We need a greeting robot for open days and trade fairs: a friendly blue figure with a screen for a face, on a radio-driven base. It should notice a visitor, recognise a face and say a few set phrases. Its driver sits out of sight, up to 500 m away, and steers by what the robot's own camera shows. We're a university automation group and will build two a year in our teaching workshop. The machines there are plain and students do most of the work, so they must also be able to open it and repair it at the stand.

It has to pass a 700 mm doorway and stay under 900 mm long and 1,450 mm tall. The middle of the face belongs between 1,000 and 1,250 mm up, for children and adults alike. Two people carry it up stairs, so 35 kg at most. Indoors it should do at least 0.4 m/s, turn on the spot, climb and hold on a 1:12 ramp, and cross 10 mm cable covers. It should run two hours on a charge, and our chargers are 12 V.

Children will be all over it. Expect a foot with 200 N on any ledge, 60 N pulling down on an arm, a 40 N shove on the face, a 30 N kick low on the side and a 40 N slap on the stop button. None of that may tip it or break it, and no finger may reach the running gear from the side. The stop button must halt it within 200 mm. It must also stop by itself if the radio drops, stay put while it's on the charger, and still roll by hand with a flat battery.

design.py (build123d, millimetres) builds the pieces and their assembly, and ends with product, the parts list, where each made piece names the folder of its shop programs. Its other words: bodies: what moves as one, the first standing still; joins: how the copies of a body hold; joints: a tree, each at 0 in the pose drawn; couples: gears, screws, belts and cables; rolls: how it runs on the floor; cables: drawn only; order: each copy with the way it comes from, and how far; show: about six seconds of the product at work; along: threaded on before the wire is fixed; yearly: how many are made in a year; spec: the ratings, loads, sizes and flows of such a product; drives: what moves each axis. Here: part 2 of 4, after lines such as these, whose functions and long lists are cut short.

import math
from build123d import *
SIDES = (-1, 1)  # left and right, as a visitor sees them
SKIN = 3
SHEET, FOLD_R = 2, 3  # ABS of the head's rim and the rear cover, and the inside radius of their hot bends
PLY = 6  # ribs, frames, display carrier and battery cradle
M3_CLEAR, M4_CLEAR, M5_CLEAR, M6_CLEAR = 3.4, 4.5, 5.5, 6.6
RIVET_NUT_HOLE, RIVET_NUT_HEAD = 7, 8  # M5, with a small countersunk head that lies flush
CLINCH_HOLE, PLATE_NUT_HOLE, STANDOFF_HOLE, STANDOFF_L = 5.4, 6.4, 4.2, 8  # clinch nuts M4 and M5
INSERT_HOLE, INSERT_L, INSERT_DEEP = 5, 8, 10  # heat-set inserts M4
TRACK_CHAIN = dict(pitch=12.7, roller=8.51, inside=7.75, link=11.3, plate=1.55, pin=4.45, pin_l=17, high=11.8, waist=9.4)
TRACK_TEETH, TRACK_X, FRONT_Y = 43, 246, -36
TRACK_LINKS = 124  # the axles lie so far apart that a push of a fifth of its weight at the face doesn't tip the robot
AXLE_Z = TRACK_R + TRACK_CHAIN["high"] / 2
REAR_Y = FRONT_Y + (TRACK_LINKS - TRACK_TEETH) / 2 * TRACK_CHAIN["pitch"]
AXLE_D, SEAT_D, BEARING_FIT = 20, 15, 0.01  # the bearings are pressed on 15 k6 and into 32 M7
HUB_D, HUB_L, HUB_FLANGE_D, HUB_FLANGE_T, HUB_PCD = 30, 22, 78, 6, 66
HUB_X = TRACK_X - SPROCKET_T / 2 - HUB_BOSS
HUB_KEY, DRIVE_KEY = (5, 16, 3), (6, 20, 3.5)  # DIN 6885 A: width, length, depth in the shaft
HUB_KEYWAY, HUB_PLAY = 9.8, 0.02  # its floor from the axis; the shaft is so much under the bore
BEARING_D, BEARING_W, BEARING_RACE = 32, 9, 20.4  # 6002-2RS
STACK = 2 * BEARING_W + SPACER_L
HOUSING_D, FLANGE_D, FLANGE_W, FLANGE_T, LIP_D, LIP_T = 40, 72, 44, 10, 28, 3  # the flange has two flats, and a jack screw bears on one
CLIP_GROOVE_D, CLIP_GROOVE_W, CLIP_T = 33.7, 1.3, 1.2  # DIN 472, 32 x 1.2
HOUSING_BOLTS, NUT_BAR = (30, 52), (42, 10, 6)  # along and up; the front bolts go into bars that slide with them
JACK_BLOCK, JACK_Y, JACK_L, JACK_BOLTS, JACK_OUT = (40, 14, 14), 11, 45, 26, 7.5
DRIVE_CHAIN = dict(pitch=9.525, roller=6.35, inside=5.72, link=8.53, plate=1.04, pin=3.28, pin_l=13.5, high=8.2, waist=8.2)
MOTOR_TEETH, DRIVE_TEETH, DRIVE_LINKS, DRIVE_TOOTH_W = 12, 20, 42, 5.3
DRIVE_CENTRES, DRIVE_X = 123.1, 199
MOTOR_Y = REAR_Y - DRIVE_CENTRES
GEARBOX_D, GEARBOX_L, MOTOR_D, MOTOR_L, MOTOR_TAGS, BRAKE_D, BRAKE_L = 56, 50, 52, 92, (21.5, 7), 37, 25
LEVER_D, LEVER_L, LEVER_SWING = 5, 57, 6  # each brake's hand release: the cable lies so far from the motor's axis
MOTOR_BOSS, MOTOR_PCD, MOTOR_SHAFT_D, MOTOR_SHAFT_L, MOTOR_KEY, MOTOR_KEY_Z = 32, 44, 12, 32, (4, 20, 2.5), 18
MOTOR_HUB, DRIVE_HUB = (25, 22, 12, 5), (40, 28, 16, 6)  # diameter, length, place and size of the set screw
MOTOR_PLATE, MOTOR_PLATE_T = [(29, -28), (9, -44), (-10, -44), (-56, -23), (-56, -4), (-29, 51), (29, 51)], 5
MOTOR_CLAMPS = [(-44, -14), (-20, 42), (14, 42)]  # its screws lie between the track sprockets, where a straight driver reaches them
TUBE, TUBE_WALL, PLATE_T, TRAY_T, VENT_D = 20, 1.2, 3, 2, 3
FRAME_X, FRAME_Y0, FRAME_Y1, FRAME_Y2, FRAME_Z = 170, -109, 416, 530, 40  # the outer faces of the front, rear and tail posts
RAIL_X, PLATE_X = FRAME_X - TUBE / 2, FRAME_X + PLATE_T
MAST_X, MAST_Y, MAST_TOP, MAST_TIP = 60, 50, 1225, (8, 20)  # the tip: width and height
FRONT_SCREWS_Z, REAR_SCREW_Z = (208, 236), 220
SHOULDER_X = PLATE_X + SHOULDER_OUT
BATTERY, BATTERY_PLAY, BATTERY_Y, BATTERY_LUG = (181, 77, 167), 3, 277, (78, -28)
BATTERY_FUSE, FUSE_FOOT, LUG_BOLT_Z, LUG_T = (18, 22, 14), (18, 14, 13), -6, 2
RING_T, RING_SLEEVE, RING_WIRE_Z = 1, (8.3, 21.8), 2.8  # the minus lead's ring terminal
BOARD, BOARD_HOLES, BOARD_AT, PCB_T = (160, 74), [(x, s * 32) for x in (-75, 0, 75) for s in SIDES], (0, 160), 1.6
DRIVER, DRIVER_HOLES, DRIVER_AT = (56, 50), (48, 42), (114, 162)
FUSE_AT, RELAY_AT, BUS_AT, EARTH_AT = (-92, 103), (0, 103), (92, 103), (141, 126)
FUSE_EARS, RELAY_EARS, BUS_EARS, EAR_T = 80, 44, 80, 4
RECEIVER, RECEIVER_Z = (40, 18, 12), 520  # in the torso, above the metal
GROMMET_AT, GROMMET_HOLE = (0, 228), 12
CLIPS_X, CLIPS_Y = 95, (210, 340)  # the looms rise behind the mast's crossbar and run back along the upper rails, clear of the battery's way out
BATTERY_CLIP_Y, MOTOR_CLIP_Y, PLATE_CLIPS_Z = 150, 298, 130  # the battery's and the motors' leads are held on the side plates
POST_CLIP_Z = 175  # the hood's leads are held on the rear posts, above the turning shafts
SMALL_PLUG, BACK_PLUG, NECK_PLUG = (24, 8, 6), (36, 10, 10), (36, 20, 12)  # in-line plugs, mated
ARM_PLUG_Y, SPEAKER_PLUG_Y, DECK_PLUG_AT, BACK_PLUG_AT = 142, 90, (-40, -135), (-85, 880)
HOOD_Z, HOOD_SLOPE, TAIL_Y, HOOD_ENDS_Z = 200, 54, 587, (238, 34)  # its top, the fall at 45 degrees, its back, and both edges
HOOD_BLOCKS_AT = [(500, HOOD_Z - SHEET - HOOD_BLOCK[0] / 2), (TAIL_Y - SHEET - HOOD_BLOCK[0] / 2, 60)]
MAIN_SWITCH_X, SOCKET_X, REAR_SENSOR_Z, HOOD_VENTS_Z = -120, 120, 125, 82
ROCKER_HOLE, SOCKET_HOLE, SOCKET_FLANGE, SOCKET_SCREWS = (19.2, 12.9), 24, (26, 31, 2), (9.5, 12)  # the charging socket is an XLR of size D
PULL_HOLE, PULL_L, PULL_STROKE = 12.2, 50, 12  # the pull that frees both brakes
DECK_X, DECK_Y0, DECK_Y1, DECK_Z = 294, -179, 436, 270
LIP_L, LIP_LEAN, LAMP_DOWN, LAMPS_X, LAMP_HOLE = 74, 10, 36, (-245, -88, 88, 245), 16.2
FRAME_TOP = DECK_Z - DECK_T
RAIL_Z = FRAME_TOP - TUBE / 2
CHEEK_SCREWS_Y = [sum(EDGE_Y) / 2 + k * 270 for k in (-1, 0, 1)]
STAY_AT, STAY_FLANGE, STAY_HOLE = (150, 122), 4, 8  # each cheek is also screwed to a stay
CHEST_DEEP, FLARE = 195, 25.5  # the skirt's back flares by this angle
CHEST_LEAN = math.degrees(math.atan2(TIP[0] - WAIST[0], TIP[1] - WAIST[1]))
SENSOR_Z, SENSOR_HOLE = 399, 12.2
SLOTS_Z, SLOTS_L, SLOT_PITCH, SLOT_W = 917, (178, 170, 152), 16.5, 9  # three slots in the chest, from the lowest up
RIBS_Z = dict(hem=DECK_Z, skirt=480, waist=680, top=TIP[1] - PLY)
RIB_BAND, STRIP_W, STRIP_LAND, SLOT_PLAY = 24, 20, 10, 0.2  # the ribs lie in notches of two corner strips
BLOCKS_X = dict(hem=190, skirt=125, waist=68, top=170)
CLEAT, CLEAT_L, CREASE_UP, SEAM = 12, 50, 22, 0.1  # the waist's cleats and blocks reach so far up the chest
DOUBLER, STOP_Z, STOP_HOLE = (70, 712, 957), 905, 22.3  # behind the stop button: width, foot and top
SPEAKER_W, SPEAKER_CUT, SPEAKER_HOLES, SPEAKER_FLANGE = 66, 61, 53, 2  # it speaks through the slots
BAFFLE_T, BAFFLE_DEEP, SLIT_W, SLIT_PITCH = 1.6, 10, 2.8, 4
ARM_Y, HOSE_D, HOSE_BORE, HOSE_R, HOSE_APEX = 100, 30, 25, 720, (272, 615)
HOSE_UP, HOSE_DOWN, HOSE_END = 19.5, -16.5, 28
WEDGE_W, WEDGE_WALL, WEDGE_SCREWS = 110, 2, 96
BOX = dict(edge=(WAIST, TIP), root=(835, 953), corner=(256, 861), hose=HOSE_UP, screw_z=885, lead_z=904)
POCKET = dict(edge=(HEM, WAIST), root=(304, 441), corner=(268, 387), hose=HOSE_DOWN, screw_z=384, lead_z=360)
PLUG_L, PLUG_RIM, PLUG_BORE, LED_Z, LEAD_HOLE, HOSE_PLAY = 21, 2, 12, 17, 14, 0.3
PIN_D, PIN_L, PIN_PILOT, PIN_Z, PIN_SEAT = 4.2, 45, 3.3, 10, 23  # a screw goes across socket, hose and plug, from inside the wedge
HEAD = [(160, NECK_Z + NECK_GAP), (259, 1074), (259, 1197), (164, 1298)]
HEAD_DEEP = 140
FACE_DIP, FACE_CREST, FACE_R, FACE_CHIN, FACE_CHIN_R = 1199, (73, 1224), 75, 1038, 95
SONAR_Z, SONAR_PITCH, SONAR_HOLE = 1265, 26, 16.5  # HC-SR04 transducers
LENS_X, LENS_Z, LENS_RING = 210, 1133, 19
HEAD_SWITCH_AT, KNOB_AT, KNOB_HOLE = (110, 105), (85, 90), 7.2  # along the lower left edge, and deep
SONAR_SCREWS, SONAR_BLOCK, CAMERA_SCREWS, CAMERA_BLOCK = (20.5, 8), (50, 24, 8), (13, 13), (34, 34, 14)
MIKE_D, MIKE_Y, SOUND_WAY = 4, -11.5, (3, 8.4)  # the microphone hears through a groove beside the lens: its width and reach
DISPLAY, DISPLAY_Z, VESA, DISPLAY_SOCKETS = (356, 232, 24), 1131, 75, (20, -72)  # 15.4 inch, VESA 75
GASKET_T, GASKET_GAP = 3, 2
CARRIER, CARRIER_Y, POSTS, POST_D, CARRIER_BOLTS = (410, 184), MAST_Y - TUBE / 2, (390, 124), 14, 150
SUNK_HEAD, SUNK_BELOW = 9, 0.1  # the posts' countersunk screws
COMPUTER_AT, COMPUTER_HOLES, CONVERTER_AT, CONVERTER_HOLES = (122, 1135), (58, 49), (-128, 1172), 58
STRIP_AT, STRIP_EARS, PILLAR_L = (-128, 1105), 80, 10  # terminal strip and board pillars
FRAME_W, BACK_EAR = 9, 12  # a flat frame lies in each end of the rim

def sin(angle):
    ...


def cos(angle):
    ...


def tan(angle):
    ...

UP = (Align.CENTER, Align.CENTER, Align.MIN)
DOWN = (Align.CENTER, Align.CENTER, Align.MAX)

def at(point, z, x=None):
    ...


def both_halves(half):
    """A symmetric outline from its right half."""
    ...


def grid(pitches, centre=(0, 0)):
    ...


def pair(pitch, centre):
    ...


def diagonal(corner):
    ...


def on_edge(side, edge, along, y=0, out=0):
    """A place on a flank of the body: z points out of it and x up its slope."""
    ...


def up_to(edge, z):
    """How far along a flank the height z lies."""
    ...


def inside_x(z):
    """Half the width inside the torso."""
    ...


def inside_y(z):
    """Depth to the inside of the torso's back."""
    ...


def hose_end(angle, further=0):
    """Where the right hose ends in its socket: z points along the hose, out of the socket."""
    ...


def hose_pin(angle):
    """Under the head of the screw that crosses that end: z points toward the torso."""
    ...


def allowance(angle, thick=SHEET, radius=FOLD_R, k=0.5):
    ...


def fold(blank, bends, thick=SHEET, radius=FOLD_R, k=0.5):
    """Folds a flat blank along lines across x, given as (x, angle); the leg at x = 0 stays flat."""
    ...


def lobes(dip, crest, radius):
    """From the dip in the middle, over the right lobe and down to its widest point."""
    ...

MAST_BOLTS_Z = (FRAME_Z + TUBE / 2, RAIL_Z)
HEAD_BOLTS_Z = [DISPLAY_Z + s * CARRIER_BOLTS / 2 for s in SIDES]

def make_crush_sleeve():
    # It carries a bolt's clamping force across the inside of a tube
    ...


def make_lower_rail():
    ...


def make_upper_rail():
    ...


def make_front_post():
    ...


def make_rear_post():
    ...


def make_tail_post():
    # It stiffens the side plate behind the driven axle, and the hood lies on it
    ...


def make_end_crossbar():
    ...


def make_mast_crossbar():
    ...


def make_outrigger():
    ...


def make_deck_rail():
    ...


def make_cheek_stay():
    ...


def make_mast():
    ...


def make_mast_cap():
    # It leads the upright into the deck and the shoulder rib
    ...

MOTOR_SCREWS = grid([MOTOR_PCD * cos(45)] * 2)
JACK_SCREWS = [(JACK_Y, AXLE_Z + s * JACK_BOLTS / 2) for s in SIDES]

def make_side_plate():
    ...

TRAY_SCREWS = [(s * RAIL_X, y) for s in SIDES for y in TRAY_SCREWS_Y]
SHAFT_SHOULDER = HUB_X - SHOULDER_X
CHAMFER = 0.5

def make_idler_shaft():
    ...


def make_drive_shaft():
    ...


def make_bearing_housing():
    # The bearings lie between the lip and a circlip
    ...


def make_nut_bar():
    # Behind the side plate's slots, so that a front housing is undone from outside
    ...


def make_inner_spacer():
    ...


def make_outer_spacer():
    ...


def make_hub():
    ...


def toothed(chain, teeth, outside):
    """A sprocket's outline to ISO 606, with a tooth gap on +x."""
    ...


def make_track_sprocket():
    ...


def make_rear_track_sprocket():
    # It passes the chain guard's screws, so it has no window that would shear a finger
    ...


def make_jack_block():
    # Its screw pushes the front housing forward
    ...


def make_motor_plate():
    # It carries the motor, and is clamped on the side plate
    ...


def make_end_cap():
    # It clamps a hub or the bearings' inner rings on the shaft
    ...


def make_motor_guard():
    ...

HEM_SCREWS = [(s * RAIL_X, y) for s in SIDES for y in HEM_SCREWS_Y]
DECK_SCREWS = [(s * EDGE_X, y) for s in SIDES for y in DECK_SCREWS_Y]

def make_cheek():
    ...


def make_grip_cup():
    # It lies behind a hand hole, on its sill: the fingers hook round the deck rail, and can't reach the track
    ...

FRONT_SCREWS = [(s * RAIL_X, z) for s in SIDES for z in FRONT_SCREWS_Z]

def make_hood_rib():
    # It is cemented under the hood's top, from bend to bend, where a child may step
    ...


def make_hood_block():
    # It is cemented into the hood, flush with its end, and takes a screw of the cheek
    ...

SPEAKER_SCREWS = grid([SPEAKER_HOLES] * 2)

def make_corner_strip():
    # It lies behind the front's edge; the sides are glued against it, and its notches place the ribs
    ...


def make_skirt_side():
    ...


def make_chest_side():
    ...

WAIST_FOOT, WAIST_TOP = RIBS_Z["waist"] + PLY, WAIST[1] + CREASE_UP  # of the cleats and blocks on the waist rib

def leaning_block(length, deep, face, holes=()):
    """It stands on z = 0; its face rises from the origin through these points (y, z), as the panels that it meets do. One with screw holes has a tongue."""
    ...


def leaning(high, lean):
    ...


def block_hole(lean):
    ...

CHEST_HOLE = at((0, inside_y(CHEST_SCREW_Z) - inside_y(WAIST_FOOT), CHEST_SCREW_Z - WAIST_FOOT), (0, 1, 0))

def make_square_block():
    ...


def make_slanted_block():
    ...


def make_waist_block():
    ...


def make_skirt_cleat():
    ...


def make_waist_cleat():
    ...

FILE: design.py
def make_chest_cleat():
    return leaning_block(CLEAT_L, CLEAT, leaning(CLEAT, CHEST_LEAN))


# ---------------------------------------------------------------- arms

def wedge_shell(edge, root, corner, hose, screw_z, lead_z):
    """A hollow wedge, open toward the torso's flank on z = 0, with a socket for the hose."""
    from_body = on_edge(1, edge, 0).inverse()
    apex = (from_body * Pos(corner[0], 0, corner[1])).position
    floor, pin = from_body * hose_end(hose, PLUG_RIM), from_body * hose_pin(hose)
    screws = [(up_to(edge, screw_z), s * WEDGE_SCREWS / 2) for s in SIDES]
    with BuildPart() as outside:
        with BuildSketch(Plane.XZ) as section:
            Polygon((up_to(edge, root[0]), 0), (up_to(edge, root[1]), 0), (apex.X, apex.Z), align=None)
        extrude(amount=WEDGE_W / 2, both=True)
    with BuildPart() as room:
        with BuildSketch(Plane.XZ):
            inner = offset(section.sketch_local, -WEDGE_WALL)
            with Locations((inner.bounding_box().center().X, 0)):
                Rectangle(inner.bounding_box().size.X, 2 * WEDGE_WALL)
        extrude(amount=WEDGE_W / 2 - WEDGE_WALL, both=True)
        with Locations(floor * Pos(0, 0, -WEDGE_WALL)):
            Cylinder(HOSE_D / 2 + WEDGE_WALL, 2 * HOSE_END, align=UP, mode=Mode.SUBTRACT)
        with Locations(pin):
            Cylinder(5, PIN_L + 3, align=DOWN, mode=Mode.SUBTRACT)
        with Locations(*screws):
            Box(12, 12, 200, mode=Mode.SUBTRACT)
    with BuildPart() as wedge:
        add(outside.part)
        add(room.part, mode=Mode.SUBTRACT)
        with Locations(floor):
            Cylinder((HOSE_D + HOSE_PLAY) / 2, 3 * HOSE_END, align=UP, mode=Mode.SUBTRACT)
            Cylinder(5, 2 * WEDGE_WALL, align=DOWN, mode=Mode.SUBTRACT)  # the lamp's lead
        with Locations(pin):  # the screw cuts its thread in the near wall, and its tip lies in the far one
            Cylinder(PIN_PILOT / 2, PIN_SEAT, align=DOWN, mode=Mode.SUBTRACT)
        with Locations(pin * Pos(0, 0, -PIN_SEAT)):
            Cylinder(M4_CLEAR / 2, PIN_L - PIN_SEAT + 0.7, align=DOWN, mode=Mode.SUBTRACT)
        with Locations(*screws):
            Cylinder(INSERT_HOLE / 2, INSERT_DEEP, align=UP, mode=Mode.SUBTRACT)
    return wedge.part


def make_shoulder_box():
    return wedge_shell(**BOX)


def make_hand_pocket():
    return wedge_shell(**POCKET)


def make_arm_hose():
    ends = [hose_end(angle, further).position for angle, further in ((HOSE_DOWN, 0), (HOSE_DOWN, -HOSE_END), (HOSE_UP, -HOSE_END), (HOSE_UP, 0))]
    with BuildPart() as hose:
        with BuildLine() as path:
            Line(*ends[:2])
            ThreePointArc(ends[1], (HOSE_APEX[0], 0, HOSE_APEX[1]), ends[2])
            Line(*ends[2:])
        with BuildSketch(Plane(hose_end(HOSE_DOWN))):
            Circle(HOSE_D / 2)
            Circle(HOSE_BORE / 2, mode=Mode.SUBTRACT)
        sweep(path=path.wire())
        with Locations(hose_pin(HOSE_UP), hose_pin(HOSE_DOWN)):
            Hole(M4_CLEAR / 2, PIN_L)
    return hose.part


def make_lamp_plug():
    # It shuts the hose's end and holds the lamp
    with BuildPart() as plug:
        Cylinder(HOSE_D / 2 - 0.5, PLUG_RIM, align=DOWN)
        Cylinder((HOSE_BORE - HOSE_PLAY) / 2, PLUG_L, align=UP)
        chamfer(plug.edges().group_by(Axis.Z)[-1], 1)
        with BuildSketch(Plane.XZ):  # the leads pass the screw, and the lamp's rim bears on the upper cone
            Polygon((0, -PLUG_RIM), (PLUG_BORE / 2, -PLUG_RIM), (PLUG_BORE / 2, LED_Z - 4), (3.2, LED_Z - 1), (3.2, LED_Z + 0.7), (2.5, LED_Z + 1.4), (2.5, PLUG_L), (0, PLUG_L), align=None)
        revolve(axis=Axis.Z, mode=Mode.SUBTRACT)
        with Locations(at((0, 0, PIN_Z), (0, 1, 0))):
            Hole(M4_CLEAR / 2)
    return plug.part


# ---------------------------------------------------------------- head

def head_blank():
    with BuildSketch() as blank:
        Polygon(*both_halves(HEAD), align=None)
        fillet(blank.vertices().sort_by(Axis.Y)[2:], FOLD_R + SHEET)
    return blank.sketch


def make_face_panel():
    widest = (FACE_CREST[0] + FACE_R, FACE_CREST[1] - FACE_R)
    with BuildPart() as face:
        with BuildSketch():
            add(head_blank())
            with BuildLine():  # the goggle-shaped opening
                add(lobes(FACE_DIP, FACE_CREST, FACE_R))
                cheek = Line(widest, (widest[0], FACE_CHIN + FACE_CHIN_R))
                jaw = JernArc(cheek @ 1, (0, -1), FACE_CHIN_R, -90)
                Line(jaw @ 1, (0, FACE_CHIN))
                mirror(about=Plane.YZ)
            make_face(mode=Mode.SUBTRACT)
            with Locations(*pair(SONAR_PITCH, (0, SONAR_Z))):
                Circle(SONAR_HOLE / 2, mode=Mode.SUBTRACT)
            with Locations(*pair(2 * LENS_X, (0, LENS_Z))):
                Circle(LENS_RING / 2 + 0.2, mode=Mode.SUBTRACT)
        extrude(amount=SKIN)
    return face.part


JAW, TEMPLE, BROW, CROWN = *zip(HEAD, HEAD[1:]), (HEAD[-1], (0, HEAD[-1][1]))


def rim_blank():
    """From the middle of the crown down both sides to the neck; y is the depth."""
    edges = (CROWN, BROW, TEMPLE, JAW)
    slopes = [math.degrees(math.atan2(b[1] - a[1], b[0] - a[0])) for a, b in edges]
    x, bends = 0, []
    for edge, angle in zip(edges, (a - b for a, b in zip(slopes, slopes[1:]))):
        setback = (FOLD_R + SHEET) * tan(angle / 2)
        x += math.dist(*edge) - setback
        bends += [(s * (x + allowance(angle) / 2), -angle) for s in SIDES]
        x += allowance(angle) - setback
    neck = x + math.dist(*JAW)
    with BuildSketch() as blank:
        with Locations((0, HEAD_DEEP / 2)):
            Rectangle(2 * neck, HEAD_DEEP - 2 * SKIN)
        with Locations((HEAD_SWITCH_AT[0] - neck, HEAD_SWITCH_AT[1])):
            Rectangle(*ROCKER_HOLE, rotation=90, mode=Mode.SUBTRACT)
        with Locations((KNOB_AT[0] - neck, KNOB_AT[1])):
            Circle(KNOB_HOLE / 2, mode=Mode.SUBTRACT)
    return blank.sketch, bends


def make_head_rim():
    with BuildPart() as rim:
        add(fold(*rim_blank()))
    return rim.part


def head_frame(solid):
    """A ring that fills the rim, with these lands inside it."""
    with BuildSketch() as frame:
        offset(head_blank(), -SHEET - SEAM)
        with BuildSketch(mode=Mode.SUBTRACT):
            Polygon(*both_halves(HEAD), align=None)
            offset(amount=-SHEET - FRAME_W)
            add(solid, mode=Mode.SUBTRACT)
    return frame.sketch


def make_face_frame():
    # It is glued flat on the face, where the camera mounts place it; it places the rim, and the posts are screwed to it
    inner = DISPLAY[0] / 2 + 3
    with BuildSketch() as lands:
        with Locations(*pair(inner + HEAD[1][0], (0, DISPLAY_Z))):
            RectangleRounded(HEAD[1][0] - inner, POSTS[1] + 2 * POST_D, 6)
    with BuildPart() as frame:
        with BuildSketch():
            add(head_frame(lands.sketch))
            with Locations(*pair(2 * LENS_X, (0, LENS_Z))):
                RectangleRounded(CAMERA_BLOCK[0] + 2 * SLOT_PLAY, CAMERA_BLOCK[1] + 2 * SLOT_PLAY, 3, mode=Mode.SUBTRACT)
        extrude(amount=PLY)
        with Locations(*[(*spot, PLY) for spot in grid(POSTS, (0, DISPLAY_Z))]):
            CounterSinkHole(M4_CLEAR / 2, SUNK_HEAD / 2 + SUNK_BELOW, PLY, 90)
    return frame.part


BACK_SCREWS = [((p := on_edge(s, edge, along, 0, -SHEET - BACK_EAR).position).X, p.Z) for s in SIDES for edge, along in ((JAW, 26), (TEMPLE, 62), (CROWN, 40))]
TEE_NUT_D, PILLAR_HOLE = 6.3, 2.8


def make_back_frame():
    # It stiffens the rim's rear edge, and holds the nuts for the head's back
    with BuildSketch() as ears:
        with Locations(*BACK_SCREWS):
            Circle(BACK_EAR)
    with BuildPart() as frame:
        with BuildSketch():
            add(head_frame(ears.sketch))
            with Locations(*BACK_SCREWS):
                Circle(TEE_NUT_D / 2, mode=Mode.SUBTRACT)
        extrude(amount=PLY)
    return frame.part


def make_head_back():
    with BuildPart() as back:
        with BuildSketch():
            add(head_blank())
            with Locations(*BACK_SCREWS):
                Circle(M6_CLEAR / 2, mode=Mode.SUBTRACT)
            with Locations((0, DISPLAY_Z)):
                with GridLocations(14, 170, 19, 2):
                    SlotOverall(70, 4, rotation=90, mode=Mode.SUBTRACT)
        extrude(amount=SKIN)
    return back.part


PILLARS = [*grid(COMPUTER_HOLES, COMPUTER_AT), *pair(CONVERTER_HOLES, CONVERTER_AT)]


def make_display_carrier():
    centre = (0, DISPLAY_Z)
    with BuildPart() as carrier:
        with BuildSketch():
            with Locations(centre):
                RectangleRounded(*CARRIER, 24)
            with Locations((0, DISPLAY_Z + DISPLAY_SOCKETS[1])):
                RectangleRounded(80, 24, 6, mode=Mode.SUBTRACT)
            with Locations(*pair(2 * LENS_X, (0, LENS_Z))):  # the cameras are reached here
                RectangleRounded(52, 80, 10, mode=Mode.SUBTRACT)
            with Locations(*pair(258, (0, 1070)), (0, 1197)):
                RectangleRounded(84, 30, 10, mode=Mode.SUBTRACT)
            for spots, d in ((grid((VESA, VESA), centre) + grid(POSTS, centre) + pair(STRIP_EARS, STRIP_AT), M4_CLEAR), (grid((2 * MAST_X, CARRIER_BOLTS), centre), TEE_NUT_D), (PILLARS, PILLAR_HOLE)):
                with Locations(*spots):
                    Circle(d / 2, mode=Mode.SUBTRACT)
        extrude(amount=PLY)
    return carrier.part


HEAD_POST_L = CARRIER_Y - 2 * PLY - SKIN


def make_head_post():
    with BuildPart() as post:
        Cylinder(POST_D / 2, HEAD_POST_L, align=UP)
        with Locations(at((0, 0, 0), (0, 0, -1)), at((0, 0, HEAD_POST_L), (0, 0, 1))):
            Hole(INSERT_HOLE / 2, INSERT_DEEP)
    return post.part


def make_display_gasket():
    with BuildPart() as gasket:
        with BuildSketch():
            RectangleRounded(DISPLAY[0] - 2, DISPLAY[1] - 2, 3)
            RectangleRounded(DISPLAY[0] - 22, DISPLAY[1] - 22, 3, mode=Mode.SUBTRACT)
        extrude(amount=GASKET_T)
    return gasket.part


def make_sonar_mount():
    # The module's board lies on z = 0
    with BuildPart() as mount:
        with BuildSketch():
            RectangleRounded(*SONAR_BLOCK[:2], 2)
            with GridLocations(SONAR_PITCH, 0, 2, 1):
                Circle(SONAR_HOLE / 2, mode=Mode.SUBTRACT)
            with Locations(*diagonal(SONAR_SCREWS)):
                Circle(0.85, mode=Mode.SUBTRACT)
        extrude(amount=SONAR_BLOCK[2])
    return mount.part


def make_camera_mount():
    """The camera's board lies on z = 0, and the ring shows in the visor."""
    with BuildPart() as mount:
        with BuildSketch():
            RectangleRounded(*CAMERA_BLOCK[:2], 3)
        extrude(amount=CAMERA_BLOCK[2])
        Cylinder(LENS_RING / 2, CAMERA_BLOCK[2] + SKIN + 1.5, align=UP)
        chamfer(mount.edges().group_by(Axis.Z)[-1], CHAMFER)
        Hole(7.25)
        with BuildSketch():  # the way for the sound
            Rectangle(*SOUND_WAY, align=(Align.CENTER, Align.MAX))
        extrude(amount=2 * CAMERA_BLOCK[2], mode=Mode.SUBTRACT)
        with BuildSketch():
            with Locations((0, MIKE_Y / 2)):
                SlotCenterToCenter(-MIKE_Y, MIKE_D + 1, rotation=90)
        extrude(amount=3, mode=Mode.SUBTRACT)
        with Locations(*diagonal(CAMERA_SCREWS)):
            Hole(0.85, 8)
    return mount.part


def make_control_board():
    with BuildPart() as board:
        with BuildSketch():
            RectangleRounded(*BOARD, 3)
            with Locations(*BOARD_HOLES):
                Circle(1.6, mode=Mode.SUBTRACT)
        extrude(amount=PCB_T)
    return board.part


# ---------------------------------------------------------------- bought drive parts

def chain_loop(chain, teeth, links, centres):
    """Where the pins lie, from the top of the first sprocket over the second and back. The lower run sags by its slack."""
    pitch, (n1, n2) = chain["pitch"], teeth
    r1, r2 = (pitch / 2 / sin(180 / n) for n in teeth)
    lean = math.degrees(math.asin((r1 - r2) / centres))
    run, wrap, first = centres * cos(lean) / pitch, n2 * (0.5 - lean / 180), lean * n1 / 360
    lower = links - run - wrap - n1 * (0.5 + lean / 180)
    leave, land = Vector(centres + r2 * sin(lean), -r2 * cos(lean)), Vector(r1 * sin(lean), -r1 * cos(lean))
    to_knee = lower / 2
    drop = math.degrees(math.acos(min(1, run / lower)))
    corner, pins = leave + (land - leave).normalized().rotate(Axis.Z, drop) * to_knee * pitch, []
    for k in range(links):
        s = (k - first) % links
        back = s - run - wrap
        if s < run:
            pins.append(Vector(r1 * sin(lean), r1 * cos(lean)) + Vector(cos(lean), -sin(lean)) * s * pitch)
        elif back < 0:
            pins.append(Vector(centres, 0) + Vector(0, r2).rotate(Axis.Z, -lean - (s - run) * 360 / n2))
        elif back < lower:
            pins.append(corner + ((leave if back < to_knee else land) - corner).normalized() * abs(back - to_knee) * pitch)
        else:
            pins.append(land.rotate(Axis.Z, (lower - back) * 360 / n1))
    return pins


def roller_chain(chain, pins):
    pitch = chain["pitch"]
    with BuildSketch() as plate:
        SlotCenterToCenter(pitch, chain["high"])
        if chain["waist"] < chain["high"]:
            with GridLocations(0, chain["waist"] + pitch, 1, 2):
                Circle(pitch / 2, mode=Mode.SUBTRACT)
    with BuildPart() as inner:
        extrude(plate.sketch, chain["link"] / 2, both=True)
        Box(3 * pitch, 2 * pitch, chain["inside"], mode=Mode.SUBTRACT)
        with GridLocations(pitch, 0, 2, 1):
            Cylinder(chain["roller"] / 2, chain["inside"])
            Hole(chain["pin"] / 2 + 0.04)
    with BuildPart() as outer:
        extrude(plate.sketch, chain["link"] / 2 + 0.05 + chain["plate"], both=True)
        Box(3 * pitch, 2 * pitch, chain["link"] + 0.1, mode=Mode.SUBTRACT)
        with GridLocations(pitch, 0, 2, 1):
            Cylinder(chain["pin"] / 2, chain["pin_l"])
    places = [Location((p + q) / 2, (0, 0, math.degrees(math.atan2(q.Y - p.Y, q.X - p.X)))) for p, q in zip(pins, pins[1:] + pins[:1])]
    return Part(Compound([(inner, outer)[k % 2].solid().moved(place) for k, place in enumerate(places)]).wrapped)


DRIVE_PINS = chain_loop(DRIVE_CHAIN, (DRIVE_TEETH, MOTOR_TEETH), DRIVE_LINKS, DRIVE_CENTRES)


def make_track_chain():
    return roller_chain(TRACK_CHAIN, chain_loop(TRACK_CHAIN, (TRACK_TEETH, TRACK_TEETH), TRACK_LINKS, REAR_Y - FRONT_Y))


def make_drive_chain():
    return roller_chain(DRIVE_CHAIN, DRIVE_PINS)


def over_key(shaft, key):
    """From the axis to the key's back."""
    return shaft / 2 - key[2] + key[0]


def hub_sprocket(teeth, outside, hub, bore, key):
    hub_d, length, screw_z, screw = hub
    with BuildPart() as sprocket:
        extrude(toothed(DRIVE_CHAIN, teeth, outside), DRIVE_TOOTH_W / 2, both=True)
        Cylinder(hub_d / 2, length - DRIVE_TOOTH_W / 2, align=UP)
        Hole((bore + HUB_PLAY) / 2)
        Box(over_key(bore, key) + 0.3, key[0], 3 * length, align=(Align.MIN, Align.CENTER, Align.CENTER), mode=Mode.SUBTRACT)
        with Locations(at((0, 0, screw_z), (1, 0, 0))):
            Cylinder(screw / 2, hub_d / 2, align=UP, mode=Mode.SUBTRACT)
    return sprocket.part


def make_motor_sprocket():
    return hub_sprocket(MOTOR_TEETH, 40.5, MOTOR_HUB, MOTOR_SHAFT_D, MOTOR_KEY)


def make_drive_sprocket():
    return hub_sprocket(DRIVE_TEETH, 64.3, DRIVE_HUB, AXLE_D, DRIVE_KEY)


def make_gear_motor():
    end = -GEARBOX_L - MOTOR_L
    with BuildPart() as motor:
        Cylinder(GEARBOX_D / 2, GEARBOX_L, align=DOWN)
        Cylinder(MOTOR_D / 2, GEARBOX_L + MOTOR_L, align=DOWN)
        fillet(motor.edges().group_by(Axis.Z)[0], 1.5)
        Cylinder(MOTOR_BOSS / 2, 4, align=UP)
        with Locations((0, 0, end)):
            Cylinder(BRAKE_D / 2, BRAKE_L, align=DOWN)  # the brake, on the rotor's rear end
            with Locations(*[(MOTOR_TAGS[0], s * MOTOR_TAGS[1]) for s in SIDES]):
                Box(0.8, 6.3, 7, align=DOWN)
        with Locations((LEVER_D, 0, end - BRAKE_L / 2)):  # its hand release swings here
            Box(BRAKE_D, LEVER_D + 0.2, 2 * LEVER_D, align=(Align.MIN, Align.CENTER, Align.CENTER), mode=Mode.SUBTRACT)
        with PolarLocations(MOTOR_PCD / 2, 4, 45):
            Hole(2.5, 10)
        Hole(MOTOR_SHAFT_D / 2 + 0.1, 10)
    return motor.part


def make_brake_lever():
    """It swings about the origin, on the motor's axis, and is screwed into the brake once the motor is in."""
    with BuildPart() as lever:
        with Locations((0, 0, LEVER_D + 0.5)):
            Cylinder(LEVER_D / 2, LEVER_L, align=UP)
        chamfer(lever.edges().filter_by(GeomType.CIRCLE), CHAMFER)
        with Locations(at((0, 0, LEVER_L), (1, 0, 0))):
            Hole(1)
    return lever.part


def make_motor_shaft():
    with BuildPart() as shaft:
        with Locations((0, 0, -10)):
            Cylinder(MOTOR_SHAFT_D / 2, MOTOR_SHAFT_L + 10, align=UP)
        chamfer(shaft.edges().group_by(Axis.Z)[-1], 0.4)
        with BuildSketch(Plane((MOTOR_SHAFT_D / 2 - MOTOR_KEY[2], 0, MOTOR_KEY_Z), (0, 0, 1), (1, 0, 0))):
            SlotOverall(MOTOR_KEY[1], MOTOR_KEY[0])
        extrude(amount=MOTOR_KEY[2], mode=Mode.SUBTRACT)
    return shaft.part


def make_ring(bore, outside, high):
    with BuildPart() as ring:
        Cylinder(outside / 2, high, align=UP)
        Hole(bore / 2)
    return ring.part


def make_circlip():
    outer = CLIP_GROOVE_D / 2
    with BuildPart() as clip:
        with BuildSketch():
            Circle(outer)
            with Locations((0, -0.6)):
                Circle(outer - 2.6, mode=Mode.SUBTRACT)
            with Locations(*pair(11.6, (0, -12.6))):
                Circle(2.5)
                Circle(1.25, mode=Mode.SUBTRACT)
            Rectangle(6.6, 2 * outer, align=(Align.CENTER, Align.MAX), mode=Mode.SUBTRACT)
        extrude(amount=CLIP_T)
    return clip.part


def make_key(width, length, deep):
    with BuildPart() as key:
        with BuildSketch():
            SlotOverall(length, width)
        extrude(amount=width)
    return key.part


# ---------------------------------------------------------------- bought fasteners

def make_cap_screw(d, length):
    head, key = {4: (7, 3), 5: (8.5, 4), 6: (10, 5)}[d]
    with BuildPart() as screw:
        Cylinder(head / 2, d, align=UP)
        Cylinder(d / 2, length, align=DOWN)
        with BuildSketch(Plane.XY.offset(d)):
            RegularPolygon(key / 2, 6, major_radius=False)
        extrude(amount=-0.55 * d, mode=Mode.SUBTRACT)
    return screw.part


def make_hex_bolt(d, length, flats, high):
    with BuildPart() as bolt:
        with BuildSketch():
            RegularPolygon(flats / 2, 6, major_radius=False)
        extrude(amount=high)
        Cylinder(d / 2, length, align=DOWN)
    return bolt.part


def make_button_screw(d, length):
    head, high, key = {2.2: (4.2, 1.8, 1.3), 2.5: (5, 2.1, 1.5), 2.9: (5.5, 2.4, 1.5), 3: (5.7, 1.65, 2), 4: (7.6, 2.2, 2.5), 4.2: (8, 3.4, 2.5), 5: (9.5, 2.75, 3), 6: (10.5, 3.3, 4)}[d]
    with BuildPart() as screw:
        with BuildSketch(Plane.XZ):
            with BuildLine():
                Polyline((0.2 * head, high), (0, high), (0, -length), (d / 2, -length), (d / 2, 0), (head / 2, 0), (head / 2, 0.15 * high))
                RadiusArc((head / 2, 0.15 * high), (0.2 * head, high), -0.5 * head)
            make_face()
        revolve(axis=Axis.Z)
        with BuildSketch(Plane.XY.offset(high)):
            RegularPolygon(key / 2, 6, major_radius=False)
        extrude(amount=-0.6 * high, mode=Mode.SUBTRACT)
    return screw.part


def make_sunk_screw(d, length):
    with BuildPart() as screw:
        Cone(d / 2, SUNK_HEAD / 2, (SUNK_HEAD - d) / 2, align=DOWN)
        Cylinder(d / 2, length, align=DOWN)
        with BuildSketch():
            RegularPolygon(1.25, 6, major_radius=False)
        extrude(amount=-1.5, mode=Mode.SUBTRACT)
    return screw.part


def make_set_screw(d, length):
    with BuildPart() as screw:
        Cylinder(d / 2, length, align=DOWN)
        with BuildSketch():
            RegularPolygon(d / 4, 6, major_radius=False)
        extrude(amount=-d / 2, mode=Mode.SUBTRACT)
    return screw.part


def make_nut(d, flats, high, collar=0):
    with BuildPart() as nut:
        with BuildSketch():
            RegularPolygon(flats / 2, 6, major_radius=False)
        extrude(amount=high)
        if collar:
            Cylinder(0.46 * flats, collar, align=UP)
        Hole(d / 2)
    return nut.part


def make_flanged_nut(d, body, length, head, head_t):
    """Self-clinching nuts and tee nuts: the head stands on z = 0, the body goes into the hole."""
    with BuildPart() as nut:
        Cylinder(head / 2, head_t, align=UP)
        Cylinder(body / 2, length, align=DOWN)
        Hole(d / 2)
    return nut.part


def make_rivet_nut():
    # As sold; setting it folds a bulge behind the tube's wall
    with BuildPart() as nut:
        Cylinder(RIVET_NUT_HOLE / 2 - 0.05, 12, align=DOWN)
        Cone(RIVET_NUT_HEAD / 2 - 0.55, RIVET_NUT_HEAD / 2, 0.55, align=DOWN)
        Hole(2.5)
    return nut.part


def make_insert():
    with BuildPart() as insert:
        Cylinder(INSERT_HOLE / 2, INSERT_L, align=DOWN)
        Hole(2)
    return insert.part

def make_tube_insert():
    with BuildPart() as insert:
        Box(TUBE, TUBE, STAY_FLANGE, align=DOWN)
        Box(TUBE - 2 * TUBE_WALL, TUBE - 2 * TUBE_WALL, 22, align=DOWN)
        Hole(3)
    return insert.part


def make_grommet():
    with BuildPart() as grommet:
        Cylinder(GROMMET_HOLE / 2, SKIN, align=DOWN)
        with Locations((0, 0, 1), (0, 0, -SKIN - 1)):
            Cylinder(7.2, 2)
        Hole(3)
    return grommet.part


def make_cable_clip():
    with BuildPart() as clip:
        with BuildSketch(Plane.XZ):
            with Locations((0, 10)):
                RectangleRounded(18, 20, 2)
                RectangleRounded(16, 17, 1.5, mode=Mode.SUBTRACT)
        extrude(amount=8, both=True)
    return clip.part


def make_cable_tie():
    with BuildPart() as tie:
        with BuildSketch():
            with Locations((0, 3)):
                RectangleRounded(TUBE + 2.4, TUBE + 8.4, 1.2)
                Rectangle(TUBE, TUBE + 6, mode=Mode.SUBTRACT)
            with Locations((TUBE / 2, 0)):
                Rectangle(5, 6, align=(Align.MIN, Align.CENTER))
        extrude(amount=3.6)
    return tie.part


# ---------------------------------------------------------------- bought electrics

def module(size, holes, hole_d, parts):
    """A bought board or housing on z = 0, with what stands on it: (x, y, length, width, height)."""
    with BuildPart() as unit:
        with BuildSketch():
            RectangleRounded(*size[:2], 2)
        extrude(amount=size[2])
        for x, y, *block in parts:
            with Locations((x, y, size[2])):
                Box(*block, align=UP)
        if holes:
            with Locations(*holes):
                Hole(hole_d / 2)
    return unit.part


def make_battery():
    with BuildPart() as battery:
        Box(*BATTERY, align=UP)
        fillet(battery.edges().filter_by(Axis.Z), 3)
        with Locations(*[(s * BATTERY_LUG[0], BATTERY_LUG[1], BATTERY[2]) for s in SIDES]):
            Box(26, 22, 14, align=DOWN, mode=Mode.SUBTRACT)
            Box(12, LUG_T, 14, align=DOWN)  # lug
            with Locations(at((0, 0, LUG_BOLT_Z), (0, 1, 0))):
                Hole(M5_CLEAR / 2, 2)
    return battery.part


def make_battery_fuse():
    """It is bolted on the plus lug, under its own cover."""
    with BuildPart() as fuse:
        Box(*BATTERY_FUSE, align=UP)
        Box(*FUSE_FOOT, align=DOWN)
        Box(12.4, LUG_T, FUSE_FOOT[2], align=DOWN, mode=Mode.SUBTRACT)
        with Locations(at((0, 0, LUG_BOLT_Z), (0, -1, 0))):
            Cylinder(M5_CLEAR / 2, FUSE_FOOT[1], align=UP, mode=Mode.SUBTRACT)
            Hole(2.5)
    return fuse.part


def make_ring_terminal():
    """The ring lies on z = 0, and the lead leaves its sleeve along +x."""
    with BuildPart() as terminal:
        with BuildSketch():
            Circle(4.75)
            Rectangle(RING_SLEEVE[0], 4.8, align=(Align.MIN, Align.CENTER))
            Circle(2.65, mode=Mode.SUBTRACT)
        extrude(amount=RING_T)
        with Locations(at((RING_SLEEVE[0], 0, RING_WIRE_Z), (1, 0, 0))):
            Cylinder(3.35, RING_SLEEVE[1] - RING_SLEEVE[0], align=UP)
    return terminal.part


def make_inline_plug(length, wide, high):
    """Both halves, latched; the leads leave at its ends."""
    with BuildPart() as plug:
        Box(length, wide, high, align=UP)
        chamfer(plug.edges().group_by(Axis.Z)[-1], CHAMFER)
        with Locations((0, 0, high)):
            Box(length / 3, 4, 2, align=UP)  # latch
    return plug.part


DRIVER_PORTS = dict(motor_plus=(-6, 19), motor_minus=(6, 19), plus=(-6, -19), minus=(6, -19), signal=(-23, 0))
FUSE_PORTS = dict(battery=(-24, 0), logic=(-6, -11), charge=(8, -11), drives=(22, -11))
RELAY_PORTS = dict(battery=(-9, 0), left=(9, -4), right=(9, 4), coil_plus=(0, 9), coil_minus=(0, -9))
BUS_PORTS = dict(left=(-25, 0), logic=(-15, 0), battery=(-5, 0), right=(5, 0), charge=(15, 0), frame=(25, 0))
STRIP_PORTS = dict(supply=(24, -7), to_switch=(12, -7), from_switch=(-12, -7), display=(24, 7), converter=(0, 7), camera=(-24, 7))
COMPUTER_PORTS = dict(supply=(-22, -25), hdmi=(0, -23), sound=(21, -22), usb=(45, 19), network=(43, -18), pins=(0, 24.5), serial=(-16, 24.5))
PORT_H = 14  # terminals and sockets stand so high on their boards and bases


def make_motor_driver():
    fins = [(x, 0, 1.5, 24, 24) for x in range(-15, 16, 5)]
    return module((*DRIVER, PCB_T), grid(DRIVER_HOLES), M3_CLEAR, [(0, 0, 32, 24, 4), *fins, (0, -19, 22, 10, PORT_H), (0, 19, 22, 10, PORT_H), (-23, 0, 6, 18, PORT_H)])


def make_fuse_block():
    fuses = [(x, 6, 5, 19, PORT_H + 10) for x, _ in list(FUSE_PORTS.values())[1:]]
    return module((FUSE_EARS + 12, 36, EAR_T), pair(FUSE_EARS, (0, 0)), M4_CLEAR, [(0, 0, 64, 36, PORT_H), *fuses])


def make_relay():
    tags = [(x, y, 6.3, 0.8, 2 * PORT_H + 6) for x, y in RELAY_PORTS.values()]
    return module((RELAY_EARS + 12, 28, EAR_T), pair(RELAY_EARS, (0, 0)), M4_CLEAR, [(0, 0, 28, 28, 2 * PORT_H - 2), *tags])


def make_terminal_bar(ears, ports):
    return module((ears + 12, 24, EAR_T), pair(ears, (0, 0)), M4_CLEAR, [(0, 0, 62, 24, PORT_H - 3), *[(x, y, 7, 7, PORT_H) for x, y in ports.values()]])


def make_receiver():
    with BuildPart() as receiver:
        add(module(RECEIVER, [], 0, []))
        with Locations(at((-12, 0, RECEIVER[2] / 2), (0, -1, 0))):
            Cylinder(1.5, 130, align=UP)  # aerial
    return receiver.part


def make_computer():
    with BuildPart() as computer:
        with Locations((10, 0)):
            add(module((85, 56, PCB_T), grid(COMPUTER_HOLES, (-10, 0)), 2.75, [(-12, 2, 14, 14, 7), (34, 19, 17, 14, PORT_H), (34, 1, 17, 14, PORT_H), (32, -18, 21, 16, PORT_H),
                                                                               (-10, 24.5, 50, 5, 8), (-32, -25, 7, 5, 8), (-10, -22.5, 15, 11, 8), (11, -22, 7, 12, 8)]))
    return computer.part


def make_converter():
    return module((CONVERTER_HOLES + 8, 30, PCB_T), pair(CONVERTER_HOLES, (0, 0)), 2.75, [(4, 0, 14, 14, 9), (-10, 4, 9, 10, 5), (-8, -9, 9, 5, 10), (-20, 0, 8, 12, PORT_H), (20, 0, 8, 12, PORT_H)])


DISPLAY_Y = SKIN + GASKET_GAP
VESA_PAD = CARRIER_Y - PLY - DISPLAY_Y - DISPLAY[2]


def make_display():
    """The screen looks along +z from z = 0."""
    with BuildPart() as display:
        Box(*DISPLAY, align=DOWN)
        with Locations((0, 0, -DISPLAY[2])):
            Box(VESA + 15, VESA + 15, VESA_PAD, align=DOWN)
            with Locations(*pair(2 * DISPLAY_SOCKETS[0], (0, DISPLAY_SOCKETS[1]))):
                Box(18, 10, 4, align=DOWN)
        with Locations((0, 0, -DISPLAY[2] - VESA_PAD)):
            with GridLocations(VESA, VESA, 2, 2):
                Hole(2, 8)
    return display.part


def make_sonar():
    with BuildPart() as sonar:
        Box(45, 20, PCB_T, align=DOWN)
        with GridLocations(SONAR_PITCH, 0, 2, 1):
            Cylinder(8, 12, align=UP)
            with Locations((0, 0, 12)):
                Cylinder(6.3, 2, align=DOWN, mode=Mode.SUBTRACT)  # the mesh lies deeper
                Cone(1, 3.5, 2, align=DOWN)
        with Locations((0, -7, -PCB_T)):
            Box(10, 3, 8, align=DOWN)
        with Locations(*diagonal(SONAR_SCREWS)):
            Hole(1.2)
    return sonar.part


def make_camera(microphone):
    with BuildPart() as camera:
        Box(32, 32, PCB_T, align=DOWN)
        Cylinder(7, CAMERA_BLOCK[2] + SKIN, align=UP)
        with Locations((0, 0, CAMERA_BLOCK[2] + SKIN)):
            CounterSinkHole(2, 5.5, 2.5, 120)  # lens
        with Locations((0, 0, -PCB_T)):
            Box(12, 12, 6, align=DOWN)
        if microphone:
            with Locations((0, MIKE_Y)):
                Cylinder(MIKE_D / 2, 1.5, align=UP)
        with Locations(*diagonal(CAMERA_SCREWS)):
            Hole(1.2)
    return camera.part


def make_amplifier():
    """It hangs behind the panel on its potentiometer's M7 bush."""
    with BuildPart() as amplifier:
        Cylinder(3.5, 3, align=UP)
        Cylinder(3.5, SHEET, align=DOWN)
        with Locations((0, 0, -SHEET)):
            Box(11, 10, 14, align=DOWN)
            with Locations((-6.3, 0, -1)):
                Box(PCB_T, 29, 24, align=DOWN)
            with Locations((-3, 0, -19)):
                Box(5, 26, 6, align=DOWN)
        Hole(2.1, 5)
    return amplifier.part


def make_volume_knob():
    with BuildPart() as knob:
        with Locations((0, 0, 3.5)):
            Cylinder(5, 7, align=UP)
        fillet(knob.edges().group_by(Axis.Z)[-1], 1)
        Cylinder(2, 8)
    return knob.part


def make_speaker():
    """The sound goes along +z."""
    with BuildPart() as speaker:
        with BuildSketch():
            RectangleRounded(SPEAKER_W, SPEAKER_W, 7)
            with Locations(*SPEAKER_SCREWS):
                Circle(1.8, mode=Mode.SUBTRACT)
        extrude(amount=-SPEAKER_FLANGE)
        with Locations((0, 0, -SPEAKER_FLANGE)):
            Cone(25, SPEAKER_CUT / 2 - 0.5, 19, align=DOWN)
            Cylinder(22.5, 33, align=DOWN)
        with Locations((0, -26, -18)):
            Box(10, 8, 5, align=DOWN)  # terminals
        Cone(10, SPEAKER_CUT / 2 - 2, 16, align=DOWN, mode=Mode.SUBTRACT)
    return speaker.part


def make_barrel(bezel, high, thread, length, recess):
    """The body of a lamp, sensor, pull or button: a bezel on the panel, and a thread through it."""
    with BuildPart() as barrel:
        Cylinder(bezel / 2, high, align=UP)
        chamfer(barrel.edges().group_by(Axis.Z)[-1], CHAMFER)
        Cylinder(thread / 2, length, align=DOWN)
        with Locations((0, 0, high)):
            Hole(recess[0] / 2, recess[1])
    return barrel.part


SOCKET_PINS, SOCKET_DEEP = dict(plus=(-4, 0), minus=(4, 0), bridge=(0, 4)), 27


def socket_flange():
    with BuildSketch() as flange:
        RectangleRounded(*SOCKET_FLANGE[:2], 1.5)
        with Locations(*diagonal(SOCKET_SCREWS)):
            Circle(1.5, mode=Mode.SUBTRACT)
    return flange.sketch


def make_charging_socket():
    """The charger's plug is keyed, and bridges the third pin to minus."""
    with BuildPart() as socket:
        extrude(socket_flange(), SOCKET_FLANGE[2])
        Cylinder(SOCKET_HOLE / 2 - 0.2, SOCKET_DEEP - 5, align=DOWN)
        with Locations(*SOCKET_PINS.values()):
            Cylinder(1.5, SOCKET_DEEP, align=DOWN)  # solder cups
        with BuildSketch(Plane.XY.offset(SOCKET_FLANGE[2])):
            Circle(9.6)
            Circle(7.9, mode=Mode.SUBTRACT)
            with Locations(*SOCKET_PINS.values()):
                Circle(1.2)
            with Locations((0, -7.9)):  # the key's way
                Rectangle(2.5, 3)
        extrude(amount=-15, mode=Mode.SUBTRACT)
    return socket.part


def make_socket_nut():
    """A frame with two threads, behind the panel."""
    with BuildPart() as frame:
        extrude(socket_flange(), -3)
        Hole(SOCKET_HOLE / 2)
    return frame.part


def make_release_knob():
    with BuildPart() as knob:
        with Locations((0, 0, 14)):
            Cylinder(15, 10, align=UP)
        fillet(knob.edges().filter_by(GeomType.CIRCLE), 3)
        Cylinder(3, 2 * (PULL_STROKE + 8))
    return knob.part


def make_lamp_lens():
    with BuildPart() as lens:
        Cylinder(6, 5, align=UP)
        fillet(lens.edges().group_by(Axis.Z)[-1], 3)
    return lens.part


def make_led():
    with BuildPart() as led:
        Cylinder(2.5, 8.6, align=UP)
        fillet(led.edges().group_by(Axis.Z)[-1], 2.4)
        Cylinder(2.9, 1, align=UP)
        with GridLocations(2.5, 0, 2, 1):
            Box(0.5, 0.5, 4, align=DOWN)
    return led.part


def make_rocker_switch():
    with BuildPart() as switch:
        Box(21, 15, 2, align=UP)
        Box(19, 12.7, 11, align=DOWN)
        with GridLocations(7, 0, 2, 1):
            Box(0.8, 4.8, 17, align=DOWN)
        with BuildSketch(Plane.XZ):
            Polygon((-8.3, 2), (8.3, 2), (8.3, 5), (-8.3, 3), align=None)
        extrude(amount=5, both=True)
    return switch.part


def make_stop_head():
    with BuildPart() as head:
        with Locations((0, 0, 20)):
            Cylinder(20, 19, align=UP)
        fillet(head.edges().group_by(Axis.Z)[-1], 9)
        with Locations((0, 0, 10.2)):
            Cylinder(9, 10, align=UP)
    return head.part


def make_stop_contacts():
    with BuildPart() as contacts:
        with Locations((0, 0, -13)):
            Box(29.5, 29.5, 6, align=DOWN)
            Box(10, 38, 34, align=DOWN)
    return contacts.part


# ---------------------------------------------------------------- places

X, Y, Z = Vector(1, 0, 0), Vector(0, 1, 0), Vector(0, 0, 1)
AXLES = [(s, y) for s in SIDES for y in (FRONT_Y, REAR_Y)]
MESHED_PIN = max(DRIVE_PINS, key=lambda p: p.X)
MOTOR_TURN = math.degrees(math.atan2(MESHED_PIN.X - DRIVE_CENTRES, MESHED_PIN.Y))  # puts a tooth gap under that roller


def sideways(side, x, y, z=AXLE_Z):
    """z points out of that side, and x up."""
    return at((side * x, y, z), X * side, Z)


def inward(side, x, y, z=AXLE_Z):
    return at((side * x, y, z), X * -side, Z)


def forward(x, y, z):
    """z points at the visitor, and y up."""
    return at((x, y, z), -Y, X)


def backward(x, y, z):
    return at((x, y, z), Y, X)


def under(x, y, z):
    return at((x, y, z), -Z, X)


def lift(z):
    return Pos(0, 0, z)


FLIP = Rot(180, 0, 0)
SHAFTS = [sideways(s, SHOULDER_X, y) for s, y in AXLES]
BEARINGS = [shaft * lift(z) for shaft in SHAFTS for z in (-BEARING_W, -STACK)]
SHAFT_CAPS = [shaft * end for shaft in SHAFTS for end in (lift(-STACK) * FLIP, lift(SHAFT_SHOULDER + HUB_L))]
HUBS = [sideways(s, HUB_X, y) for s, y in AXLES]
MOTOR_SHAFTS = [sideways(s, PLATE_X, MOTOR_Y) * Rot(0, 0, s * MOTOR_TURN) for s in SIDES]
MOTOR_SPROCKETS = [shaft * lift(DRIVE_X - PLATE_X) * FLIP for shaft in MOTOR_SHAFTS]
LEVER_X = PLATE_X - GEARBOX_L - MOTOR_L - BRAKE_L / 2
DRIVE_SPROCKETS = [sideways(s, DRIVE_X, REAR_Y) for s in SIDES]
HOUSING_SEATS = [sideways(s, PLATE_X + FLANGE_T, *p) for s, y in AXLES for p in grid(HOUSING_BOLTS, (y, AXLE_Z))]
JACK_SEATS = [inward(s, FRAME_X, *p) for s in SIDES for p in JACK_SCREWS]
MOTOR_FACE = PLATE_X + MOTOR_PLATE_T
MOTOR_SEATS = [sideways(s, MOTOR_FACE, MOTOR_Y + y, AXLE_Z + z) for spots in (MOTOR_SCREWS, MOTOR_CLAMPS) for s in SIDES for y, z in spots]
TRAY_SEATS = [under(*p, FRAME_Z) for p in TRAY_SCREWS]
COVER_SEATS = [forward(x, FRAME_Y0, z) for x, z in FRONT_SCREWS]
HOOD_SEATS = [backward(s * RAIL_X, FRAME_Y1, REAR_SCREW_Z) for s in SIDES]
TAIL_SEATS = [backward(s * RAIL_X, TAIL_Y - SHEET, FRAME_Z + TUBE / 2) for s in SIDES]
HOOD_BLOCKS = [sideways(s, DECK_X, *p) for s in SIDES for p in HOOD_BLOCKS_AT]
HEM_SEATS, DECK_SEATS = ([Pos(*p, FRAME_TOP) for p in screws] for screws in (HEM_SCREWS, DECK_SCREWS))
CHEEK_SEATS = [sideways(s, DECK_X, y, RAIL_Z) for s in SIDES for y in CHEEK_SCREWS_Y]
STAY_SEATS = [sideways(s, DECK_X, *STAY_AT) for s in SIDES]
MAST_SEATS = [(s * MAST_X, z) for s in SIDES for z in MAST_BOLTS_Z]
BOARD_Z = FRAME_Z - TRAY_T + STANDOFF_L
CONTROL = Pos(*BOARD_AT, BOARD_Z)
DRIVERS = [Pos(s * DRIVER_AT[0], DRIVER_AT[1], BOARD_Z) for s in SIDES]
FUSES, RELAY, BUS = (Pos(*p, FRAME_Z) for p in (FUSE_AT, RELAY_AT, BUS_AT))
LUG_Y, LUG_Z = BATTERY_Y + BATTERY_LUG[1], FRAME_Z + BATTERY[2]
PLUS_LUG, MINUS_LUG = Pos(-BATTERY_LUG[0], LUG_Y, LUG_Z), forward(BATTERY_LUG[0], LUG_Y - LUG_T / 2, LUG_Z + LUG_BOLT_Z)
RADIO = backward(0, SKIN, RECEIVER_Z)
MAIN_SWITCH, PULL, SOCKET = (at((x, TAIL_Y - HOOD_SLOPE / 2, HOOD_Z - HOOD_SLOPE / 2), Y + Z, X) for x in (MAIN_SWITCH_X, 0, SOCKET_X))
REAR_SENSOR = backward(0, TAIL_Y, REAR_SENSOR_Z)
LAMPS = [at((x, DECK_Y0 + LAMP_DOWN * sin(LIP_LEAN), DECK_Z - LAMP_DOWN * cos(LIP_LEAN)), (0, -cos(LIP_LEAN), -sin(LIP_LEAN)), X) for x in LAMPS_X]
SKIRT, CHEST = POCKET["edge"], BOX["edge"]
ARMS = [Pos(0, ARM_Y, 0) * Rot(0, 0, 90 - 90 * s) for s in SIDES]
LAMP_PLUGS = [arm * hose_end(angle) for arm in ARMS for angle in (HOSE_UP, HOSE_DOWN)]
ARM_LAMPS = [plug * lift(LED_Z) for plug in LAMP_PLUGS]
HOSE_PINS = [arm * hose_pin(angle) for arm in ARMS for angle in (HOSE_UP, HOSE_DOWN)]
WEDGE_SEATS = [on_edge(s, w["edge"], up_to(w["edge"], w["screw_z"]), ARM_Y + k * WEDGE_SCREWS / 2) * FLIP for s in SIDES for w in (BOX, POCKET) for k in SIDES]
ARM_PLUGS = [on_edge(s, w["edge"], up_to(w["edge"], w["lead_z"]), ARM_PLUG_Y, -SKIN) * FLIP * Rot(0, 0, 90) for s in SIDES for w in (BOX, POCKET)]
HEM_FOOT, SKIRT_FOOT = RIBS_Z["hem"] + PLY, RIBS_Z["skirt"] + PLY
SKIRT_CLEATS = [at((s * inside_x(z), y, z), Z, Y * -s) for s in SIDES for y, z in ((80, HEM_FOOT), (350, HEM_FOOT), (250, SKIRT_FOOT))]
WAIST_CLEATS = [at((s * inside_x(WAIST_FOOT), 135, WAIST_FOOT), Z, Y * -s) for s in SIDES]
CHEST_CLEATS = [at((s * inside_x(RIBS_Z["top"]), 150, RIBS_Z["top"]), -Z, Y * s) for s in SIDES]
SLANTED_BLOCKS = [Pos(s * BLOCKS_X[row], inside_y(z), z) for row, z in (("hem", HEM_FOOT), ("skirt", SKIRT_FOOT)) for s in SIDES]
SQUARE_BLOCKS = [at((s * BLOCKS_X["top"], inside_y(RIBS_Z["top"]), RIBS_Z["top"]), -Z, -X) for s in SIDES]
WAIST_BLOCKS = [Pos(s * BLOCKS_X["waist"], inside_y(WAIST_FOOT), WAIST_FOOT) for s in SIDES]
BLOCK_SEATS = [b * block_hole(FLARE) for b in SLANTED_BLOCKS + WAIST_BLOCKS] + [b * CHEST_HOLE for b in WAIST_BLOCKS] + [b * block_hole(0) for b in SQUARE_BLOCKS]
CLIPS = [backward(s * CLIPS_X, MAST_Y + 1.5 * TUBE, RAIL_Z) for s in SIDES] + [clip for s in SIDES for clip in (
    *[inward(s, FRAME_X - TUBE, y, RAIL_Z) for y in CLIPS_Y], *[inward(s, FRAME_X, y, PLATE_CLIPS_Z) for y in (BATTERY_CLIP_Y, MOTOR_CLIP_Y)],
    inward(s, FRAME_X - TUBE, FRAME_Y1 - TUBE / 2, POST_CLIP_Z))]
SENSOR, SPEAKER, STOP = forward(0, 0, SENSOR_Z), forward(0, SKIN + BAFFLE_DEEP, SLOTS_Z), backward(0, CHEST_DEEP, STOP_Z)
SPEAKER_LINK = under(0, SPEAKER_PLUG_Y, RIBS_Z["top"])
DECK_LINK = under(*DECK_PLUG_AT, FRAME_TOP)
BACK_LINK = at((BACK_PLUG_AT[0], CHEST_DEEP - SKIN, BACK_PLUG_AT[1]), -Y, Z)
NECK_LINK = at((0, CARRIER_Y, DISPLAY_Z), Y, Z)
SONAR = forward(0, SKIN + SONAR_BLOCK[2], SONAR_Z)
CAMERAS = [forward(s * LENS_X, SKIN + CAMERA_BLOCK[2], LENS_Z) for s in SIDES]
HEAD_POSTS = [backward(x, SKIN + PLY, z) for x, z in grid(POSTS, (0, DISPLAY_Z))]
POST_ENDS = [post * end for post in HEAD_POSTS for end in (FLIP, lift(HEAD_POST_L))]
BACK_SEATS = [backward(x, HEAD_DEEP, z) for x, z in BACK_SCREWS]
HEAD_SEATS = [(s * MAST_X, z) for s in SIDES for z in HEAD_BOLTS_Z]
COMPUTER, CONVERTER = (backward(x, CARRIER_Y + PILLAR_L, z) for x, z in (COMPUTER_AT, CONVERTER_AT))
TERMINALS = backward(STRIP_AT[0], CARRIER_Y, STRIP_AT[1])
HEAD_SWITCH, KNOB = on_edge(-1, JAW, *HEAD_SWITCH_AT) * Rot(0, 0, 90), on_edge(-1, JAW, *KNOB_AT)
TIES_Z = (420, 540, 660, 780, 920)

if __name__ == "__main__":
    lower_rail, upper_rail, front_post, rear_post, tail_post = make_lower_rail(), make_upper_rail(), make_front_post(), make_rear_post(), make_tail_post()
    end_crossbar, mast_crossbar, outrigger, mast, side_plate = make_end_crossbar(), make_mast_crossbar(), make_outrigger(), make_mast(), make_side_plate()
    idler_shaft, drive_shaft, housing, hub = make_idler_shaft(), make_drive_shaft(), make_bearing_housing(), make_hub()
    inner_spacer, outer_spacer, sleeve = make_inner_spacer(), make_outer_spacer(), make_crush_sleeve()
    track_sprocket, rear_sprocket, track_chain, drive_chain = make_track_sprocket(), make_rear_track_sprocket(), make_track_chain(), make_drive_chain()
    brake_lever, grip_cup, hood_rib, hood_block, sunk_screw = make_brake_lever(), make_grip_cup(), make_hood_rib(), make_hood_block(), make_sunk_screw(4, 12)
    motor, motor_shaft, motor_sprocket, drive_sprocket = make_gear_motor(), make_motor_shaft(), make_motor_sprocket(), make_drive_sprocket()
    jack_block, nut_bar, motor_plate, motor_guard, end_cap = make_jack_block(), make_nut_bar(), make_motor_plate(), make_motor_guard(), make_end_cap()
    deck_rail, cheek, cheek_stay, mast_cap, clip = make_deck_rail(), make_cheek(), make_cheek_stay(), make_mast_cap(), make_cable_clip()
    corner_strip, skirt_side, chest_side = make_corner_strip(), make_skirt_side(), make_chest_side()
    skirt_cleat, waist_cleat, chest_cleat = make_skirt_cleat(), make_waist_cleat(), make_chest_cleat()
    slanted_block, waist_block, square_block = make_slanted_block(), make_waist_block(), make_square_block()
    box, pocket, hose, lamp_plug, head_post, camera_mount = make_shoulder_box(), make_hand_pocket(), make_arm_hose(), make_lamp_plug(), make_head_post(), make_camera_mount()
    inner_ring, outer_ring = make_ring(SEAT_D, BEARING_RACE, BEARING_W), make_ring(BEARING_RACE + 0.2, BEARING_D, BEARING_W)
    circlip, hub_key, drive_key, motor_key = make_circlip(), make_key(*HUB_KEY), make_key(*DRIVE_KEY), make_key(*MOTOR_KEY)
    washer_4, washer_5, washer_6, large_5 = (make_ring(*size) for size in ((4.3, 9, 0.8), (5.3, 10, 1), (6.4, 12, 1.6), (5.3, 15, 1)))
    lock_nut_4, lock_nut_5, nut_6, hex_bolt = make_nut(4, 7, 3.2, 5), make_nut(5, 8, 4.7, 6.2), make_nut(6, 10, 5.2), make_hex_bolt(5, 20, 8, 3.5)
    rivet_nut, clinch_nut, tee_nut = make_rivet_nut(), make_flanged_nut(4, CLINCH_HOLE, 0.9, 7.9, 2), make_flanged_nut(5, TEE_NUT_D, 5.8, 17, 1.2)
    plate_nut, tube_insert = make_flanged_nut(5, PLATE_NUT_HOLE, 0.9, 8.7, 2), make_tube_insert()
    standoff, pillar, insert = make_ring(3, STANDOFF_HOLE, STANDOFF_L), make_nut(2.5, 5, PILLAR_L), make_insert()
    cap = {size: make_cap_screw(*size) for size in ((4, 55), (4, 60), (5, 12))}
    button = {size: make_button_screw(*size) for size in ((2.2, 6.5), (2.5, 5), (2.5, 10), (2.9, 9.5), (3, 6), (3, 8), (4, 6), (4, 10), (4, 12), (4, 16), (PIN_D, PIN_L),
                                                          (5, 12), (5, 16), (5, 20), (5, 25), (5, 30), (5, 50), (6, 16), (6, 20))}
    grub = {size: make_set_screw(*size) for size in ((5, 6), (6, 8), (6, JACK_L))}
    lamp, lamp_lens, lamp_nut, led = make_barrel(18, 4, 16, 26, (12, 2)), make_lamp_lens(), make_nut(16, 19, 2.5), make_led()
    driver, rocker, tie = make_motor_driver(), make_rocker_switch(), make_cable_tie()
    sensor, sensor_nut, small_plug = make_barrel(14, 1.5, 12, 35, (9, 0.5)), make_nut(12, 17, 4), make_inline_plug(*SMALL_PLUG)
    assembly = Compound(children=[
        *[at((s * RAIL_X, FRAME_Y0, FRAME_Z + TUBE / 2), Y, -Z) * lower_rail for s in SIDES],  # Lower rail
        *[at((s * RAIL_X, FRAME_Y0 + TUBE, RAIL_Z), Y, Z) * upper_rail for s in SIDES],  # Upper rail
